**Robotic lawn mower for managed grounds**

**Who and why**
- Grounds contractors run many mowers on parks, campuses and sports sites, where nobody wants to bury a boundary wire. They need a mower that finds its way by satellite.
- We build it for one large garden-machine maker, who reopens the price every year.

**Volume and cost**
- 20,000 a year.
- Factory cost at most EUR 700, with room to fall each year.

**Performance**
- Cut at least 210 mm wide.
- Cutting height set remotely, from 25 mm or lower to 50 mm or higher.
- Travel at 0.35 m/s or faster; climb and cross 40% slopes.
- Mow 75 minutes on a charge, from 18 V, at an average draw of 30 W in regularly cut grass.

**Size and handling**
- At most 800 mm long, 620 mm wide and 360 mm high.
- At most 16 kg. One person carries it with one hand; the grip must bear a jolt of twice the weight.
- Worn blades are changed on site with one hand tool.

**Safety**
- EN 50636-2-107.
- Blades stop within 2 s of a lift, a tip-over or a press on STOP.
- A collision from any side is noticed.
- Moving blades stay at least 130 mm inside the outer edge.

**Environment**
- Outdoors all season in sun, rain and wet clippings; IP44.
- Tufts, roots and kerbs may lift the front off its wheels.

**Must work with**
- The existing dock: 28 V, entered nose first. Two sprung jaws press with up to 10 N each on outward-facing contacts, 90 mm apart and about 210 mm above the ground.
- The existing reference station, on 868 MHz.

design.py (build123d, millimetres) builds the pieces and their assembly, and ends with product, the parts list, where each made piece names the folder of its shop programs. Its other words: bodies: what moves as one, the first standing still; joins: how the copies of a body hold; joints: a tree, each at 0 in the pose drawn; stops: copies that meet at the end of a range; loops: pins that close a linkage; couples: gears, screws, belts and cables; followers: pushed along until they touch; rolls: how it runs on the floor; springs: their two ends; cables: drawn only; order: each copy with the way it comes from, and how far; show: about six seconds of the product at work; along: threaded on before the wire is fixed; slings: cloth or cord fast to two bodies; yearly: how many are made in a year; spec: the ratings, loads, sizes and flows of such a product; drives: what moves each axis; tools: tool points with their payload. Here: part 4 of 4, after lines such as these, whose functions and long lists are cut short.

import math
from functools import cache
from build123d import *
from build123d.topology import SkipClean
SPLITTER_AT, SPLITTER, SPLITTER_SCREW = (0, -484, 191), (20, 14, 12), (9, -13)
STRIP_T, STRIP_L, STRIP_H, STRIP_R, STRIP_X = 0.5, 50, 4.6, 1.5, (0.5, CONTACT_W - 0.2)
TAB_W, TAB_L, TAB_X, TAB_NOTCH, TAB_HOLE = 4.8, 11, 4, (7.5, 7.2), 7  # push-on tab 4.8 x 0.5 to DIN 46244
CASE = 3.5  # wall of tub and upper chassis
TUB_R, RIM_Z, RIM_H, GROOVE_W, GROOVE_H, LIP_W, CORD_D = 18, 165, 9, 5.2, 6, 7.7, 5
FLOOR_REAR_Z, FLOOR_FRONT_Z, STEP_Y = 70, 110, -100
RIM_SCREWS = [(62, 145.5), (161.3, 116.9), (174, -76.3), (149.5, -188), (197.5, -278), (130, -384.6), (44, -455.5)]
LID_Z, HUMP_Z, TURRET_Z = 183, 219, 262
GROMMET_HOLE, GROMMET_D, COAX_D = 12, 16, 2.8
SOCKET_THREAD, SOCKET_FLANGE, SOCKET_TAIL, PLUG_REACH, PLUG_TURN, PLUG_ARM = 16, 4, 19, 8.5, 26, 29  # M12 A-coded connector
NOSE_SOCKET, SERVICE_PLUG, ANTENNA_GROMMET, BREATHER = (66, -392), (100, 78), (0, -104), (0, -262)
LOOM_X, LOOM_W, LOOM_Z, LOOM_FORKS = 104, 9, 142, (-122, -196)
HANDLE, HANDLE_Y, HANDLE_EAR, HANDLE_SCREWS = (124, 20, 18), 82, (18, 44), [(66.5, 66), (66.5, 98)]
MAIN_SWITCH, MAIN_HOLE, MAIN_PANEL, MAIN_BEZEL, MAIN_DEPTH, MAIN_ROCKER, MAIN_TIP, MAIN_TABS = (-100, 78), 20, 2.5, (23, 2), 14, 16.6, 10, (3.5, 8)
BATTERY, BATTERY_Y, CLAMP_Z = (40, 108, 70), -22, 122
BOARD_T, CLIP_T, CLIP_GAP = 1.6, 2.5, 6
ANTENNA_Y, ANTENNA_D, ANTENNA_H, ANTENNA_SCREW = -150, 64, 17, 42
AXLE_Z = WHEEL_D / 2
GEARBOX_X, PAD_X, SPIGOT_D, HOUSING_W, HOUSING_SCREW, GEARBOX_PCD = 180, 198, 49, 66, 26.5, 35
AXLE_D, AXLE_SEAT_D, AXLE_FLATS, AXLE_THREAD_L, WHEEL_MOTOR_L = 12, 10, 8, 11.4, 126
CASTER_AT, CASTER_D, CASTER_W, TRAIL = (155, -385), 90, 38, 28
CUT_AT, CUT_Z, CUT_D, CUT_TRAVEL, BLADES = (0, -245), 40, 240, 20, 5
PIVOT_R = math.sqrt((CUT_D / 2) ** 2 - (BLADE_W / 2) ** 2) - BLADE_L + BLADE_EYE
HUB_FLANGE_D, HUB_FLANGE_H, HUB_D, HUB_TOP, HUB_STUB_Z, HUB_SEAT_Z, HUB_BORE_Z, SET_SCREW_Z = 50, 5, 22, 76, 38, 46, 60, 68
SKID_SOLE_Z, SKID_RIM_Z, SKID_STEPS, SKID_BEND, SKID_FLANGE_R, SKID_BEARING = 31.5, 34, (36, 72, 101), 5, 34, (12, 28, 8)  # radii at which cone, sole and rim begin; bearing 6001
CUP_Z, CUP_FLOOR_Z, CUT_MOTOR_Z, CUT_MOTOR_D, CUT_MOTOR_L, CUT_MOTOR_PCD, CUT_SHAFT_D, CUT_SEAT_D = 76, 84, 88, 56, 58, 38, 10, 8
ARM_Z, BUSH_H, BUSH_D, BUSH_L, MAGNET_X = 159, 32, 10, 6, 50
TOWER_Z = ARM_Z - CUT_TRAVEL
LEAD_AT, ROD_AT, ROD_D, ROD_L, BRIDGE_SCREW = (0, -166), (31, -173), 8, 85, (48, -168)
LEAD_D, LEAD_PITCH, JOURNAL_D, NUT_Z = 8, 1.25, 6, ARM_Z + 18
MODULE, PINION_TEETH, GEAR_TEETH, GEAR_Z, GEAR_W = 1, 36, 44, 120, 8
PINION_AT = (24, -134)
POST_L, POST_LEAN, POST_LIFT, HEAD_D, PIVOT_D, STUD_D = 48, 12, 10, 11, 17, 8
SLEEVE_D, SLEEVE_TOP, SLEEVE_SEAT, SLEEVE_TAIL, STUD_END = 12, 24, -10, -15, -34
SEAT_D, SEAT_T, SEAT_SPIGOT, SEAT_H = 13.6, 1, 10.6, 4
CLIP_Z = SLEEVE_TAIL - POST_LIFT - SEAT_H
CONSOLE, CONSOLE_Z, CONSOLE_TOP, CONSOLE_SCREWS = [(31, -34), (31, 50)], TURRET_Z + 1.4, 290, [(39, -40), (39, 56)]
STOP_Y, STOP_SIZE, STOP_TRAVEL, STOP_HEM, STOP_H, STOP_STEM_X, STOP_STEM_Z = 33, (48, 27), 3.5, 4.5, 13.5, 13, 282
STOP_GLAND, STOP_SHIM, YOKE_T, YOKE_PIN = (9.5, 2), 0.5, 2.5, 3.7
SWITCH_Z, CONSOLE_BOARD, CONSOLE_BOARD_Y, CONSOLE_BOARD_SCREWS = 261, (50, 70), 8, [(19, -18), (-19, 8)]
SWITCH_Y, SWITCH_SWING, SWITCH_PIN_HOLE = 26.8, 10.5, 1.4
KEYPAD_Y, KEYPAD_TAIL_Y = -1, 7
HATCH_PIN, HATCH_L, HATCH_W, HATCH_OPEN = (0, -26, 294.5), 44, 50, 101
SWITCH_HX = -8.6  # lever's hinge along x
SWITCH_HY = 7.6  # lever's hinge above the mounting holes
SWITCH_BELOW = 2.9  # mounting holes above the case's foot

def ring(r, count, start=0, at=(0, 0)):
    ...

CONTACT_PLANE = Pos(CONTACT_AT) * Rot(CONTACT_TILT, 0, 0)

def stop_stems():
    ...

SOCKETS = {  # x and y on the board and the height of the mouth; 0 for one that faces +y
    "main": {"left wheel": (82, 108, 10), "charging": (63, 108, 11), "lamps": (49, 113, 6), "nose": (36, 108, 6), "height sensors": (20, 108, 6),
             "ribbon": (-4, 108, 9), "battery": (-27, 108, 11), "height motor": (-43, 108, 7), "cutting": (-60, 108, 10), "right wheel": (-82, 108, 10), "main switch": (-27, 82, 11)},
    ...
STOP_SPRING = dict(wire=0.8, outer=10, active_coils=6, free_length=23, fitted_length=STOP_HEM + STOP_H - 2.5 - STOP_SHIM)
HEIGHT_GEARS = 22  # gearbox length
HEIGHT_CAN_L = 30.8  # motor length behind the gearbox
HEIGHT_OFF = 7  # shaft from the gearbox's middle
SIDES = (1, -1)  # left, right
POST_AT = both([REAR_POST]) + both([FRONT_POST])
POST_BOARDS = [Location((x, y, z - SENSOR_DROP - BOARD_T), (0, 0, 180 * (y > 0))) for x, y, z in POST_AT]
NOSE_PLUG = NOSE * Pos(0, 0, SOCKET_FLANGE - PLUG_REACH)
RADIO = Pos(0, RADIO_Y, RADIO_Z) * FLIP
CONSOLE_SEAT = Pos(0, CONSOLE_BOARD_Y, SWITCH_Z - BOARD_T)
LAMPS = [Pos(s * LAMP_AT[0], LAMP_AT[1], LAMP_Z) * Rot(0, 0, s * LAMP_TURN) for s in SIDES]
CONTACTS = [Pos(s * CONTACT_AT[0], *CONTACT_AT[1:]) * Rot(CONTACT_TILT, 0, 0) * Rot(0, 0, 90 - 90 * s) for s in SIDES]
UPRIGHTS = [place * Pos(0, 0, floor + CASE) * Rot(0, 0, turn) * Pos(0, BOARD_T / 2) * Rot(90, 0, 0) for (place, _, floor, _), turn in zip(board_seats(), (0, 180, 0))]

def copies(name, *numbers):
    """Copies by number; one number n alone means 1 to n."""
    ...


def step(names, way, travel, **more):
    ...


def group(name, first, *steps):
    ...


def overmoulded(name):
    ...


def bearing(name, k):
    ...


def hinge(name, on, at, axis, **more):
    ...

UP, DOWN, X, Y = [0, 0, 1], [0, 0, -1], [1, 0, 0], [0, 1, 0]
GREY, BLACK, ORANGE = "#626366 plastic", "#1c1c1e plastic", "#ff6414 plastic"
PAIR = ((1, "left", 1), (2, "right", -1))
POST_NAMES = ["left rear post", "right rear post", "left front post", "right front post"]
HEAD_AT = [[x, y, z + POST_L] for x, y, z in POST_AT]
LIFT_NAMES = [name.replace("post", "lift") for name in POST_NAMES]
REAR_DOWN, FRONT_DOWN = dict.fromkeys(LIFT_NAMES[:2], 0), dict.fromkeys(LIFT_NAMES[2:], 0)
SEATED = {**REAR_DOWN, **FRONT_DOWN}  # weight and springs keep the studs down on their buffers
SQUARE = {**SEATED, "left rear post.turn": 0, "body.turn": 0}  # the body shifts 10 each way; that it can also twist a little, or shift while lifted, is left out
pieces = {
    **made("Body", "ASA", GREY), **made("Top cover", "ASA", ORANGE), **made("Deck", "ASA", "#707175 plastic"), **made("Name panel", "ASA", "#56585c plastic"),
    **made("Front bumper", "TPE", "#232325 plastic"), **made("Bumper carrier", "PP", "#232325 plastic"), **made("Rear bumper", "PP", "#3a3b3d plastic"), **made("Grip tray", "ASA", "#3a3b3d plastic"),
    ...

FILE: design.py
bodies = {
    "chassis": ["Tub-1"],
    "cutting height": ["Carriage-1", "Lead nut-1", *copies("Guide bush", 4), "Height magnet-1", "Gaiter-1", "Gaiter tie-1", "Cup O-ring-1", "Spindle seal-1", "Cutting motor-1", *copies("Cutting motor screw", 4)],
    "lead screw": ["Lead screw-1", "Gear-1"],
    "height motor": ["Height motor shaft-1", "Pinion-1", "Pinion retainer-1"],
    "cutting disc": ["Cutting shaft-1", "Disc hub-1", "Set screw-1", "Disc-1", *copies("Disc screw", 3), *copies("Blade insert", BLADES), *copies("Blade screw", BLADES), "Skid bearing inner-1", "Skid washer-1", "Skid bolt-1"],
    "skid plate": ["Skid plate-1", "Skid housing-1", "Skid cover-1", "Skid bearing outer-1", *copies("Skid screw", 3)],
    **{f"blade {k}": [f"Blade-{k}"] for k in range(1, BLADES + 1)},
    "stop button": ["Stop button-1", "Stop yoke-1", *copies("Stop screw", 2)],
    "stop switch": ["Switch plunger-1"],
    "main switch": ["Main rocker-1"],
    "hatch": ["Hatch-1"],
    "body": ["Body-1", "Top cover-1", "Deck-1", "Name panel-1", "Front bumper-1", "Bumper carrier-1", "Rear bumper-1", "Splitter-1", *copies("Splitter screw", 2), *copies("Socket", 4), *copies("Cover screw", 6), *copies("Deck screw", 6), *copies("Bumper screw", 6),
             *[c for n in ("Rear bumper screw", "Lamp screw", "Contact screw", "Grip screw") for c in copies(n, 4)], *[c for n in ("Lamp board", "Lamp lens", "Charging strip", "Contact holder", "Grip tray") for c in copies(n, 2)]],
}
joints = [
    {"name": "cutting height", "type": "slide", "on": "chassis", "moves": "cutting height", "at": [*ROD_AT, ARM_Z], "axis": UP, "range": [-CUT_TRAVEL, CUT_TRAVEL]},
    hinge("lead screw", "chassis", (*LEAD_AT, TOWER_Z), UP),
    hinge("height motor", "chassis", (*PINION_AT, TOWER_Z), UP),
    hinge("cutting disc", "cutting height", (*CUT_AT, CUT_MOTOR_Z), UP),
    hinge("skid plate", "cutting disc", (*CUT_AT, HUB_STUB_Z + SKID_BEARING[2] / 2), UP),
    *[hinge(f"blade {k}", "cutting disc", (x, y, CUT_Z), UP) for k, (x, y) in enumerate(ring(PIVOT_R, BLADES, 0, CUT_AT), 1)],
    {"name": "stop button", "type": "slide", "on": "chassis", "moves": "stop button", "at": [0, STOP_Y, CONSOLE_TOP], "axis": DOWN, "range": [0, STOP_TRAVEL]},
    hinge("stop switch", "chassis", (0, SWITCH_Y + SWITCH_HX, SWITCH_Z + SWITCH_BELOW + SWITCH_HY), [-1, 0, 0], range=[0, SWITCH_SWING]),
    hinge("main switch", "chassis", (*MAIN_SWITCH, FLOOR_REAR_Z), X, range=[0, 2 * MAIN_TIP], holds_by=["Main rocker-1", "Main switch-1"]),
    hinge("hatch", "chassis", HATCH_PIN, X, range=[0, HATCH_OPEN], holds_by="hand"),
    *[{"name": name, "type": "ball", "on": "chassis", "moves": name, "at": list(at), "axis": UP, "range": [-POST_LEAN, POST_LEAN], "after": SQUARE, "holds_by": [rubber, f"Post sleeve-{k}"]}
      for k, (name, at, rubber) in enumerate(zip(POST_NAMES, POST_AT, copies("Post boot", 2) + copies("Bellows", 2)), 1)],
    # The body is lifted at one end while the other stays down
    *[{"name": name, "type": "slide", "on": post, "moves": name, "at": list(at), "axis": UP, "range": [0, POST_LIFT], "after": down}
      for name, post, at, down in zip(LIFT_NAMES, POST_NAMES, POST_AT, [FRONT_DOWN] * 2 + [REAR_DOWN] * 2)],
    # The body sits on four ball heads: this joint is one of them, and the loops are the other three.
    {"name": "body", "type": "ball", "on": LIFT_NAMES[0], "moves": "body", "at": HEAD_AT[0], "axis": UP, "range": [-POST_LEAN, POST_LEAN], "after": SQUARE},
]
joins = [
    ["Service plug-1", "Tub-1", "snap"], ["Main switch-1", "Tub-1", "snap"], ["Spindle seal-1", "Carriage-1", "press"], ["Antenna grommet-1", "Upper chassis-1", "snap"], ["Breather-1", "Upper chassis-1", "snap"], ["Gaiter-1", "Carriage-1", "press"], ["Gaiter tie-1", "Gaiter-1", "clamp"],
    ["Height magnet-1", "Carriage-1", "glue"], ["Gear-1", "Lead screw-1", "press"], ["Pinion-1", "Height motor shaft-1", "press"], ["Pinion retainer-1", "Height motor shaft-1", "press"], ["Front bumper-1", "Bumper carrier-1", "overmould"],
    ["Skid bearing outer-1", "Skid housing-1", "press"], ["Keypad-1", "Console-1", "glue"], ["Light pipe-1", "Console-1", "press"], ["Hatch pin-1", "Console-1", "press"], ["Switch terminals-1", "Console board-1", "solder"], ["Name panel-1", "Deck-1", "glue"],
    *[[c, "Battery-1", "glue"] for c in copies("Battery pad", 2)], *[[c, "Carriage-1", "press"] for c in copies("Guide bush", 4)], *[[c, "Tub-1", "press"] for c in copies("Swivel bearing outer", 4)],
    ["Lead nut-1", "Carriage-1", "press"], *[[c, "Disc-1", "press"] for c in copies("Blade insert", BLADES)],  # knurled inserts, melted in with a hot tip
    *[join for k in range(1, 5) for join in ([f"Socket-{k}", "Body-1", "snap"], [f"Post magnet-{k}", f"Post stud-{k}", "glue"], [f"Stud clip-{k}", f"Post stud-{k}", "snap"],
                                             [f"Caster bearing outer-{k}", f"Caster half-{k}", "press"], [f"Axle bearing outer-{k}", f"Motor housing-{(k + 1) // 2}", "press"])],
]
drive_steps, caster_steps, wheel_steps, post_steps = [], [], [], []
for k, side, s in PAIR:
    out, a, b = [s, 0, 0], 2 * k - 1, 2 * k
    threes, fours = range(3 * k - 2, 3 * k + 1), range(4 * k - 3, 4 * k + 1)
    caster = (s * CASTER_AT[0], CASTER_AT[1])
    bodies[f"{side} wheel"] = [*[f"{n}-{k}" for n in ("Wheel", "Wheel hub", "Wheel shaft", "Tread", "Wheel back", "Wheel washer", "Wheel nut", "Hub cap")], *copies("Wheel back screw", *threes), *copies("Axle bearing inner", a, b)]
    bodies[f"{side} caster"] = [*[f"{n}-{k}" for n in ("Caster spindle", "Swivel spacer", "Swivel retainer", "Caster retainer")], *copies("Collar", k, k + 2), *copies("Collar screw", k, k + 2), *copies("Swivel bearing inner", k, k + 2), *copies("Caster bearing inner", a, b)]
    bodies[f"{side} caster wheel"] = [f"Caster tyre-{k}", *copies("Caster half", a, b), *copies("Caster bearing outer", a, b), *copies("Caster screw", *threes)]
    for post, where in ((k, "rear"), (k + 2, "front")):
        bodies[f"{side} {where} post"] = [f"Post sleeve-{post}", f"Lift spring-{post}"]
        bodies[f"{side} {where} lift"] = copies("Post stud", post, post)[:1] + [f"{n}-{post}" for n in ("Stud buffer", "Stud clip", "Post magnet", "Spring seat")]
    joints += [hinge(f"{side} wheel", "chassis", (s * PAD_X, 0, AXLE_Z), X), hinge(f"{side} caster", "chassis", (*caster, RIM_Z - 25), UP), hinge(f"{side} caster wheel", f"{side} caster", (caster[0], caster[1] + TRAIL, CASTER_D / 2), X)]
    joins += [[f"Tread-{k}", f"Wheel-{k}", "overmould"], [f"Wheel hub-{k}", f"Wheel-{k}", "press"], [f"Hub cap-{k}", f"Wheel-{k}", "snap"], [f"Shaft seal-{k}", f"Motor housing-{k}", "press"], [f"Post boot-{k}", f"Post flange-{k + 4}", "press"], [f"Bellows-{k}", "Upper chassis-1", "press"],
              *[[f"{n} retainer-{k}", f"Caster spindle-{k}", "press"] for n in ("Swivel", "Caster")]]
    # The shaft is pressed into the first bearing against a sleeve on its inner ring. The second slides over the shaft as it is pressed into the housing; anaerobic retaining compound keeps its inner ring from creeping.
    joins += [[f"Axle bearing inner-{a}", f"Wheel shaft-{k}", "press"], [f"Axle bearing inner-{b}", f"Wheel shaft-{k}", "glue"]]
    drive_steps += [
        group(f"{side} drive", f"Motor housing-{k}", step(bearing("Axle", a), [-s, 0, 0], 15), step([f"Wheel motor-{k}", f"Wheel shaft-{k}"], [-s, 0, 0], 70),
              step(copies("Gearbox screw", *fours), out, 30), step(bearing("Axle", b), out, 50), step(f"Shaft seal-{k}", out, 45), step(f"Housing O-ring-{k}", [-s, 0, 0], 150)),
        step(f"@{side} drive", out, 160), step(copies("Housing screw", *fours), out, 30)]
    caster_steps += [
        step(bearing("Swivel", k), DOWN, 20), step(f"Swivel spacer-{k}", UP, 50), step(bearing("Swivel", k + 2), UP, 20),
        group(f"{side} roller", f"Caster half-{b}", step(bearing("Caster", b), [-1, 0, 0], 15), step(f"Caster tyre-{k}", X, 45), step(f"Caster half-{a}", X, 30), step(bearing("Caster", a), X, 15), step(copies("Caster screw", *threes), X, 30)),
        group(f"{side} caster", f"Caster spindle-{k}", step(f"Collar-{k}", UP, 70), step(f"Collar screw-{k}", [0, -1, 0], 8), step(f"Collar-{k + 2}", [-1, 0, 0], 60), step(f"Collar screw-{k + 2}", Y, 8),
              step(f"@{side} roller", [-1, 0, 0], 55), step(f"Caster retainer-{k}", [-1, 0, 0], 10)),
        step(f"@{side} caster", DOWN, 70), step(f"Swivel retainer-{k}", UP, 12)]
    wheel_steps += [
        group(f"{side} wheel", f"Wheel-{k}", overmoulded(f"Tread-{k}"), step(f"Wheel hub-{k}", [-s, 0, 0], 25), step(f"Wheel back-{k}", [-s, 0, 0], 15), step(copies("Wheel back screw", *threes), [-s, 0, 0], 20)),
        step(f"@{side} wheel", out, 40), step(f"Wheel washer-{k}", out, 25), step(f"Wheel nut-{k}", out, 25), step(f"Hub cap-{k}", out, 25)]
for k in range(1, 5):
    post_steps += [
        group(f"post {k}", f"Post stud-{k}", step(f"Stud buffer-{k}", DOWN, 65), step(f"Post sleeve-{k}", DOWN, 65), step(f"Lift spring-{k}", DOWN, 30), step(f"Spring seat-{k}", DOWN, 30),
              step(f"Stud clip-{k}", [-1, 0, 0], 15), step(f"Post magnet-{k}", DOWN, 6)),
        step(f"Post flange-{k}", UP, 20), step(f"@post {k}", UP, 45), step(f"Post flange-{k + 4}", UP, 60), step(copies("Flange screw", *range(3 * k - 2, 3 * k + 1)), UP, 25), step(f"Post boot-{k}" if k < 3 else f"Bellows-{k - 2}", UP, 62)]
contact_way = list(CONTACT_PLANE.z_axis.direction)

order = [
    {"put": ["Tub-1"]}, step("Nose socket-1", DOWN, 25), step("Socket nut-1", UP, 20), step("Service plug-1", DOWN, 15), step(["Main switch-1", "Main rocker-1"], DOWN, 30),
    step("Carrying handle-1", DOWN, 10), step(copies("Handle screw", 4), DOWN, 25), step("Gaiter-1", UP, 70), step("Gaiter ring-1", UP, 40), step(copies("Gaiter screw", 4), UP, 25),
    group("cutting cup", "Carriage-1", step(copies("Guide bush", 1, 2), DOWN, 10), step(["Lead nut-1", *copies("Guide bush", 3, 4)], UP, 20), step("Height magnet-1", UP, 8), step("Cup O-ring-1", UP, 90), step(["Cutting motor-1", "Cutting shaft-1"], UP, 120), step(copies("Cutting motor screw", 4), DOWN, 25), step("Spindle seal-1", DOWN, 30)),
    group("height drive", "Tower-1", step(copies("Guide rod", 2), UP, 85), step(["Height motor-1", "Height motor shaft-1"], UP, 100), step(copies("Height motor screw", 3), DOWN, 20), step("Pinion-1", DOWN, 15), step("Pinion retainer-1", DOWN, 8),
          step("Lead screw-1", UP, 100), step("Gear-1", DOWN, 15), step("@cutting cup", UP, 160), step("Tower bridge-1", UP, 15), step(copies("Bridge screw", 2), UP, 20)),
    step("@height drive", UP, 115), step(copies("Tower screw", 4), UP, 30), {"put": ["Gaiter tie-1"], "in_place": "tied"},
    *drive_steps, *caster_steps,
    step(["Main board-1", "Nose board-1", "Height board-1"], UP, 100), step(copies("Board clip", 6), UP, 80), step(copies("Clip screw", 6), UP, 30),
    step("Battery-1", UP, 100), step(copies("Battery pad", 2), UP, 10), step("Battery clamp-1", UP, 50), step(copies("Clamp screw", 4), UP, 30),
    group("console", "Console-1", step(copies("Stem O-ring", 2), UP, 8), step(copies("Spring shim", 2), UP, 8), step(copies("Stop spring", 2), UP, 20), step("Stop button-1", UP, 30), step("Stop yoke-1", DOWN, 25), step(copies("Stop screw", 2), DOWN, 30),
          step("Light pipe-1", UP, 28), step("Keypad-1", UP, 12),
          group("console board", "Console board-1", step(["Stop switch-1", "Switch plunger-1", "Switch terminals-1"], UP, 10)), step("@console board", DOWN, 20), step(copies("Console board screw", 2), DOWN, 15),
          step("Hatch-1", UP, 15), step("Hatch pin-1", X, 45)),
    group("upper chassis", "Upper chassis-1", step(copies("Post board", 4), DOWN, 40), step(copies("Post board screw", 8), DOWN, 30), step("Radio board-1", DOWN, 90), step(copies("Radio screw", 4), DOWN, 30),
          step(["Antenna grommet-1", "Breather-1", "Antenna-1", "Console gasket-1"], UP, 15), step(copies("Antenna screw", 2), UP, 25), step("@console", UP, 15), step(copies("Console screw", 4), UP, 30), *post_steps),
    step("Seal cord-1", UP, 15), step("@upper chassis", UP, 90), step(copies("Rim screw", 2 * len(RIM_SCREWS)), UP, 25), step(["Left brush-1", "Right brush-1"], UP, 20), step(copies("Brush screw", 4), UP, 25),
    step("Disc hub-1", DOWN, 25), step("Set screw-1", [0, -1, 0], 15), step("Guard-1", DOWN, 80), step(copies("Guard screw", 4), DOWN, 30),
    group("disc", "Disc-1", step(copies("Blade insert", BLADES), UP, 15), step(copies("Blade", BLADES), DOWN, 5), step(copies("Blade screw", BLADES), DOWN, 15)),
    step("@disc", DOWN, 30), step(copies("Disc screw", 3), DOWN, 25),
    group("skid bearing", "Skid housing-1", step(bearing("Skid", 1), DOWN, 15)),
    step("@skid bearing", DOWN, 15), step("Skid washer-1", DOWN, 10), step("Skid bolt-1", DOWN, 35), step("Skid plate-1", DOWN, 15), step("Skid cover-1", DOWN, 10), step(copies("Skid screw", 3), DOWN, 20),
    *wheel_steps,
    group("body", "Body-1", step(copies("Socket", 4), DOWN, 25), step(copies("Grip tray", 2), DOWN, 30), step(copies("Grip screw", 4), DOWN, 25),
          step(copies("Charging strip", 2), contact_way, 20), step(copies("Contact holder", 2), contact_way, 20), step(copies("Contact screw", 4), [-v for v in contact_way], 20), step("Splitter-1", DOWN, 30), step(copies("Splitter screw", 2), DOWN, 25),
          step(copies("Lamp board", 2), UP, 50), step(copies("Lamp lens", 2), UP, 50), step(copies("Lamp screw", 4), UP, 40),
          step("Deck-1", UP, 60), step(copies("Deck screw", 6), DOWN, 25), step("Name panel-1", UP, 15), step("Top cover-1", UP, 60), step(copies("Cover screw", 6), DOWN, 25),
          group("bumper", "Bumper carrier-1", overmoulded("Front bumper-1")), step("@bumper", DOWN, 100), step(copies("Bumper screw", 6), DOWN, 25), step("Rear bumper-1", DOWN, 190), step(copies("Rear bumper screw", 4), DOWN, 25)),
    step("@body", UP, 280), step("Nose plug-1", DOWN, 15),
]


def plug(board, place, name, side=1):
    """The mouth of a board's socket, and the way out of it."""
    x, y, high = SOCKETS[board][name]
    way = Vector(0, 0, side) if high else Vector(0, 1, 0)
    mouth = Vector(x, y, (side > 0) * BOARD_T + side * high) if high else Vector(x, y + 4, BOARD_T + 2.5)
    return tuple((place * Pos(mouth)).position), tuple(Plane(place).from_local_coords(way) - place.position)


def into(end):
    return end[0], tuple(-v for v in end[1])


def cable(d, cores, finish, *points):
    """Points are (place, way), on the chassis unless a body is named first."""
    return {"d": d, "cores": cores, "finish": finish, "through": [[p[0] if len(p) > 2 else "chassis", [round(v, 1) for v in p[-2]], [round(v, 3) for v in p[-1]]] for p in points]}


def main(name):
    return plug("main", UPRIGHTS[0], name)


def radio(name):
    return plug("radio", RADIO, name)


def loom(s, dx, dz):
    """Over the wheel motor and forward through the forks on one side."""
    return [((s * 84 + dx, 0, 162 + dz), (s * 0.3, -1, -0.2)), *[((s * LOOM_X + dx, y, LOOM_Z + dz), AHEAD) for y in LOOM_FORKS]]


def to_nose(name, dx, dy, dz):
    """Along the left loom and down into the nose socket."""
    x, y = NOSE_SOCKET[0] + dx, NOSE_SOCKET[1] + dy
    return [main(name), *loom(1, dx, dz), ((96 + dx, -310, 148 + dz), (-0.2, -1, 0)), ((x + 5, y + 24, 153 + dz), (-0.3, -1, 0)), ((x, y, FLOOR_FRONT_Z + SOCKET_TAIL), DOWN)]


def splitter(x, drop, way):
    return "body", Vector(SPLITTER_AT) + (x, 0, -drop), way


# Rails: 18 V from the pack (15 to 21 V, 10 A peak) through the fuse F1 and the main switch on J11. With the switch off, only the charger lies on the pack.
#   Charging: the dock's 28 V reaches the charger U9 from the strips on J2. It runs on the dock's power alone, wakes a flat pack with 0.2 A, then gives 2.2 A up to 21.0 V, and reads the pack's thermistor.
#   Drive rail, 18 V, 10 A peak, through Q1, whose gate current runs through the stop switch's closed contact: pressing STOP cuts all four drives and clears the latch U11.
#   Only the START key sets that latch again. Q1 also needs the leave of both controllers (U12), so lift and tilt cut the rail too.
#   A bleed of 50 mA round Q1 keeps the wheel drivers awake to brake, but can turn no motor. The relay K1 drops with the rail and shorts the cutting motor, which stops the disc in 1.4 s.
#   5 V, 1 A, from the step-down converter U2, which shuts off under 15 V: Hall sensors of the motors, relay, lamps, radio board. 3.3 V, 0.3 A, from U3: controller U1 and all other sensors.
# Left wheel motor (1.6 A, limited to 2.5 A) and its Hall sensors: driver U4, J3. Right wheel motor: U5, J4. Cutting motor (2.5 A, limited to 5 A): U6, K1, J5. The drivers bear 8 A and report faults.
# Height motor (1 A stalled, limited to 0.43 A): bridge U7, J6. Height sensors: J7. Dock loop sensors on the nose board: J8. Lamps: Q3, fuse F2, J9; their lead is dead unless they are lit. Lamps and strips pass the nose socket. Tilt sensor: U8.
# The ribbon on J10 reaches the radio board, and through it the lift and collision sensors, the antenna, the keypad and the stop switch.
# Looms, the ribbon and the keypad's tail are drawn as round cables, without their crimped plugs
AHEAD = [0, -1, 0]
MOTOR_LOOM, SENSOR_LOOM, POWER_LOOM = "#d8cf6a plastic", "#e4dfe0 plastic", "#7f9bd8 plastic"
HEIGHT_TOP = TOWER_Z + HEIGHT_GEARS + HEIGHT_CAN_L + 6
cables = [
    cable(5, 3, "#b02020 plastic", ((0, BATTERY_Y + 40, FLOOR_REAR_Z + CASE + BATTERY[2]), UP), ((-10, 44, 176), (-0.4, 1, 0.3)), into(main("battery"))),
    *[cable(2.4, 1, "#b02020 plastic", ((MAIN_SWITCH[0], MAIN_SWITCH[1] + s * MAIN_TABS[0], FLOOR_REAR_Z + MAIN_DEPTH + MAIN_TABS[1]), UP), ((-84, MAIN_SWITCH[1] + 3.5 * s, 132), (1, 0, 0.5)), ((-48, 76 + 3.5 * s, 150), (1, 0, 0.3)),
            into((Vector(main("main switch")[0]) - (2 * s, 0, 0), AHEAD))) for s in SIDES],
    *[cable(6, 8, MOTOR_LOOM, ((s * (GEARBOX_X - WHEEL_MOTOR_L + 5), 0, AXLE_Z + 18), UP), ((s * 68, 40, 183), (s * 0.25, 1, 0)), into(main(f"{side} wheel"))) for _, side, s in PAIR],
    cable(6, 8, MOTOR_LOOM, main("cutting"), *loom(-1, 0, -3), ((-84, -250, 152), (0.6, -0.4, 0.6)), ("cutting height", (-44, -256, 186), X),
          ("cutting height", (-19, -256, 162), DOWN), ("cutting height", (-19, -256, CUT_MOTOR_Z + CUT_MOTOR_L), DOWN)),
    *[cable(1.6, 1, colour, (Vector(main("height motor")[0]) + (1.25 * s, 0, 0), AHEAD), ((-66 + 2 * s, 0, 172), (-0.1, -1, 0)), ((-58 + 2 * s, -80, 184), (0.5, -1, 0.4)), ((PINION_AT[0] + 11 * s - 14, -125 + 2 * s, 210), X),
            ((PINION_AT[0] + 11 * s, PINION_AT[1] + HEIGHT_OFF, HEIGHT_TOP), DOWN)) for s, colour in ((1, "#b02020 plastic"), (-1, BLACK))],
    cable(3.5, 5, SENSOR_LOOM, main("height sensors"), *loom(1, -2, 7.5), ((88, -226, 160), (-1, -0.5, 0.2)), into(plug("height", UPRIGHTS[2], "loom"))),
    cable(3.5, 4, SENSOR_LOOM, main("nose"), *loom(1, 2, 7.5), ((94, -310, 157), (-0.25, -1, 0)), ((52, -376, 146), (-1, -0.8, -0.3)), into(plug("nose", UPRIGHTS[1], "loom"))),
    *[cable(2.4, 1, POWER_LOOM, *[(Vector(p) + (2 * s * (k == 0), 0, 0), way) for k, (p, way) in enumerate(to_nose("charging", 1.9 * s, -1.9, 2))]) for s in SIDES],
    cable(2.8, 2, BLACK, *to_nose("lamps", 0, 1.9, -1.5)),
    cable(5, 4, BLACK, ((NOSE_PLUG * Pos(PLUG_ARM, 0, PLUG_TURN)).position, AHEAD), ((36, -478, 106), (-0.8, -0.4, 0.5)), splitter(0, SPLITTER[2], UP)),
    *[cable(2.4, 1, POWER_LOOM, splitter(s * 4, SPLITTER[2], DOWN), ("body", (s * 15, -488, 166), (s, -0.3, 0)), ("body", (CONTACTS[k - 1] * Pos(TAB_X + STRIP_T / 2, 0, -TAB_L)).position, CONTACT_PLANE.z_axis.direction)) for k, _, s in PAIR],
    *[cable(2.8, 2, BLACK, ("body", Vector(SPLITTER_AT) + (s * 7, 3, -SPLITTER[2]), DOWN), ("body", (s * 40, -478, 146), (s, 0, -0.5)), ("body", (s * 108, -470, 128), (s, 0.1, 0)), ("body", *into(plug("lamp", LAMPS[k - 1], "lead", -1)))) for k, _, s in PAIR],
    cable(1, 10, "#9a9ca0 plastic", main("ribbon"), ((-6, 66, 192), (-0.2, -1, 0.2)), ((-44, 16, 200), AHEAD), ((-4, -16, 200), X), ((34, -44, 200), AHEAD), ((0, -72, 206), (-1, 0, 0.2)),
          ((-24, -96, 218), AHEAD), into(radio("ribbon"))),  # its bight lets the upper chassis be lifted off
    *[cable(2.5, 4, SENSOR_LOOM, plug("post", POST_BOARDS[k - 1], "lead"), ((s * 92, 4, 184), (-s * 0.8, -1, 0.3)), ((s * 46, -84, 210), (-s * 0.2, -1, 0.3)), into(radio(f"{side} rear post"))) for k, side, s in PAIR],
    *[cable(2.5, 4, SENSOR_LOOM, plug("post", POST_BOARDS[k + 1], "lead"), ((s * 116, -216, 158), (-s * 0.5, 1, 0.4)), ((s * 70, -152, 173), (-s, 0.5, 0.4)), ((s * 46, -140, 204), (-s * 0.4, 0, 1)), into(radio(f"{side} front post"))) for k, side, s in PAIR],
    cable(3.5, 8, SENSOR_LOOM, plug("console", CONSOLE_SEAT, "lead", -1), ((8, -44, 236), (0.15, -1, -0.2)), ((17, -104, 224), AHEAD), into(radio("console"))),
    cable(COAX_D, 2, BLACK, ((0, ANTENNA_Y + ANTENNA_D / 2 - 0.5, TURRET_Z + 12.5), Y), ((*ANTENNA_GROMMET, TURRET_Z + 2), DOWN), ((*ANTENNA_GROMMET, 237), DOWN), ((0, -113, 228), AHEAD), into(radio("antenna"))),
    cable(0.3, 4, BLACK, ((0, KEYPAD_TAIL_Y, CONSOLE_TOP), DOWN), ((0, -8, 274), (0, -1, -0.4)), ((0, -29.3, SWITCH_Z), DOWN), ((0, CONSOLE_BOARD_Y + SOCKETS["console"]["keypad"][1] - 4, SWITCH_Z - BOARD_T - 1.5), Y)),  # round the board's edge to the socket under it
]


def pushed(degrees):
    """The body gives way to an obstacle: its posts lean back."""
    return {"left rear post.lean": degrees, "right rear post.lean": degrees, "left rear post.tilt": 0, **SEATED}


product = {
    "name": "Robotic lawn mower",
    "yearly": 20000,
    "pieces": pieces,
    "bodies": bodies,
    "joins": joins,
    "joints": joints,
    "loops": [{"between": ["body", name], "at": at, "axis": UP, "type": "ball"} for name, at in zip(LIFT_NAMES[1:], HEAD_AT[1:])],
    "couples": [
        {"follows": "lead screw", "drive": "cutting height", "ratio": -360 / LEAD_PITCH, "between": ["Lead screw-1", "Lead nut-1"]},
        {"follows": "height motor", "drive": "lead screw", "ratio": -GEAR_TEETH / PINION_TEETH, "between": ["Pinion-1", "Gear-1"]},
    ],
    "followers": [{"joint": "stop switch", "between": ["Switch plunger-1", "Stop yoke-1"], "toward": -1}],
    "stops": [
        {"joint": "cutting height", "at": -CUT_TRAVEL, "between": ["Carriage-1", "Tower-1"]}, {"joint": "cutting height", "at": CUT_TRAVEL, "between": ["Carriage-1", "Tower bridge-1"]},
        {"joint": "stop button", "at": 0, "between": ["Stop yoke-1", "Console-1"]}, {"joint": "stop button", "at": STOP_TRAVEL, "between": ["Stop button-1", "Console-1"]},
        *[{"joint": name, "at": at, "between": [f"{part}-{k}", f"Post sleeve-{k}"]} for k, name in enumerate(LIFT_NAMES, 1) for at, part in ((0, "Stud buffer"), (POST_LIFT, "Spring seat"))],
    ],
    "springs": [
        *[{"copy": f"Stop spring-{k}", "from": ["chassis", [x, y, CONSOLE_TOP + STOP_SHIM]], "to": ["stop button", [x, y, CONSOLE_TOP + STOP_SHIM + STOP_SPRING["fitted_length"]]]} for k, (x, y) in enumerate(stop_stems(), 1)],
        *[{"copy": f"Lift spring-{k}", "from": [lift, [x, y, z + CLIP_Z + SEAT_T]], "to": [post, [x, y, z + SLEEVE_SEAT]]} for k, (lift, post, (x, y, z)) in enumerate(zip(LIFT_NAMES, POST_NAMES, POST_AT), 1)],
    ],
    # Rubber boots, fast to the chassis and to what moves in them: they flex and spring back, and never come taut
    "slings": [[rubber, "chassis", body] for rubber, body in zip(["Gaiter-1", *copies("Post boot", 2), *copies("Bellows", 2)], ["cutting height", *POST_NAMES[:2], *LIFT_NAMES[2:]])],
    "rolls": {"along": [0, -1, 0], "wheels": [[f"{side} {wheel}", f"{tyre}-{k}"] for wheel, tyre in (("wheel", "Tread"), ("caster wheel", "Caster tyre")) for k, side, _ in PAIR]},
    "drives": [
        *[{"joint": f"{side} wheel", "by": [f"Wheel motor-{k}", f"Wheel shaft-{k}"], "rated": 5, "peak": 8, "speed": 197, "brake": False} for k, side, _ in PAIR],
        {"joint": "cutting disc", "by": ["Cutting motor-1", "Cutting shaft-1"], "rated": 0.15, "peak": 0.3, "speed": 13800, "brake": False},
        {"joint": "cutting height", "by": ["Height motor-1", "Height motor shaft-1"], "rated": 100, "peak": 200, "speed": 2.5, "brake": False},  # at 18 V; the thread locks itself
    ],
    "tools": [{"on": "Disc-1", "at": [*CUT_AT, CUT_Z], "payload_kg": 0}],
    "cables": cables,
    "order": order,

    "show": [
        {"move": {"cutting height": CUT_TRAVEL}, "seconds": 1},
        {"move": {"cutting height": -CUT_TRAVEL, "cutting disc": -720}, "seconds": 1},
        {"move": {"roll": 400, "cutting disc": -3600}, "seconds": 2, "steady": True},
        {"move": {**pushed(9), "cutting disc": -3960}, "seconds": 0.4},
        {"move": {**pushed(0), "roll": 200, "left caster": 180, "right caster": 180, "cutting disc": -5400}, "seconds": 1.2},
        {"move": {"stop button": STOP_TRAVEL, "hatch": 60}, "seconds": 0.6},
    ],
    "spec": {"size": [560, 720, 320], "grams": 14000, "volts": 18, "watts": 30, "ip": 44, "run_hours": 1.25,
             # The front of the mower riding on the skid plate's sole, and the mower jolted while it hangs from its handle
             "loads": [{"on": "Skid plate-1", "newtons": 80, "way": UP, "at": [CUT_AT[0], CUT_AT[1] - PIVOT_R, SKID_SOLE_Z]}, {"on": "Carrying handle-1", "newtons": 280, "way": Y, "at": [0, HANDLE_Y - HANDLE[1] / 2, FLOOR_REAR_Z - 6]}]},
}
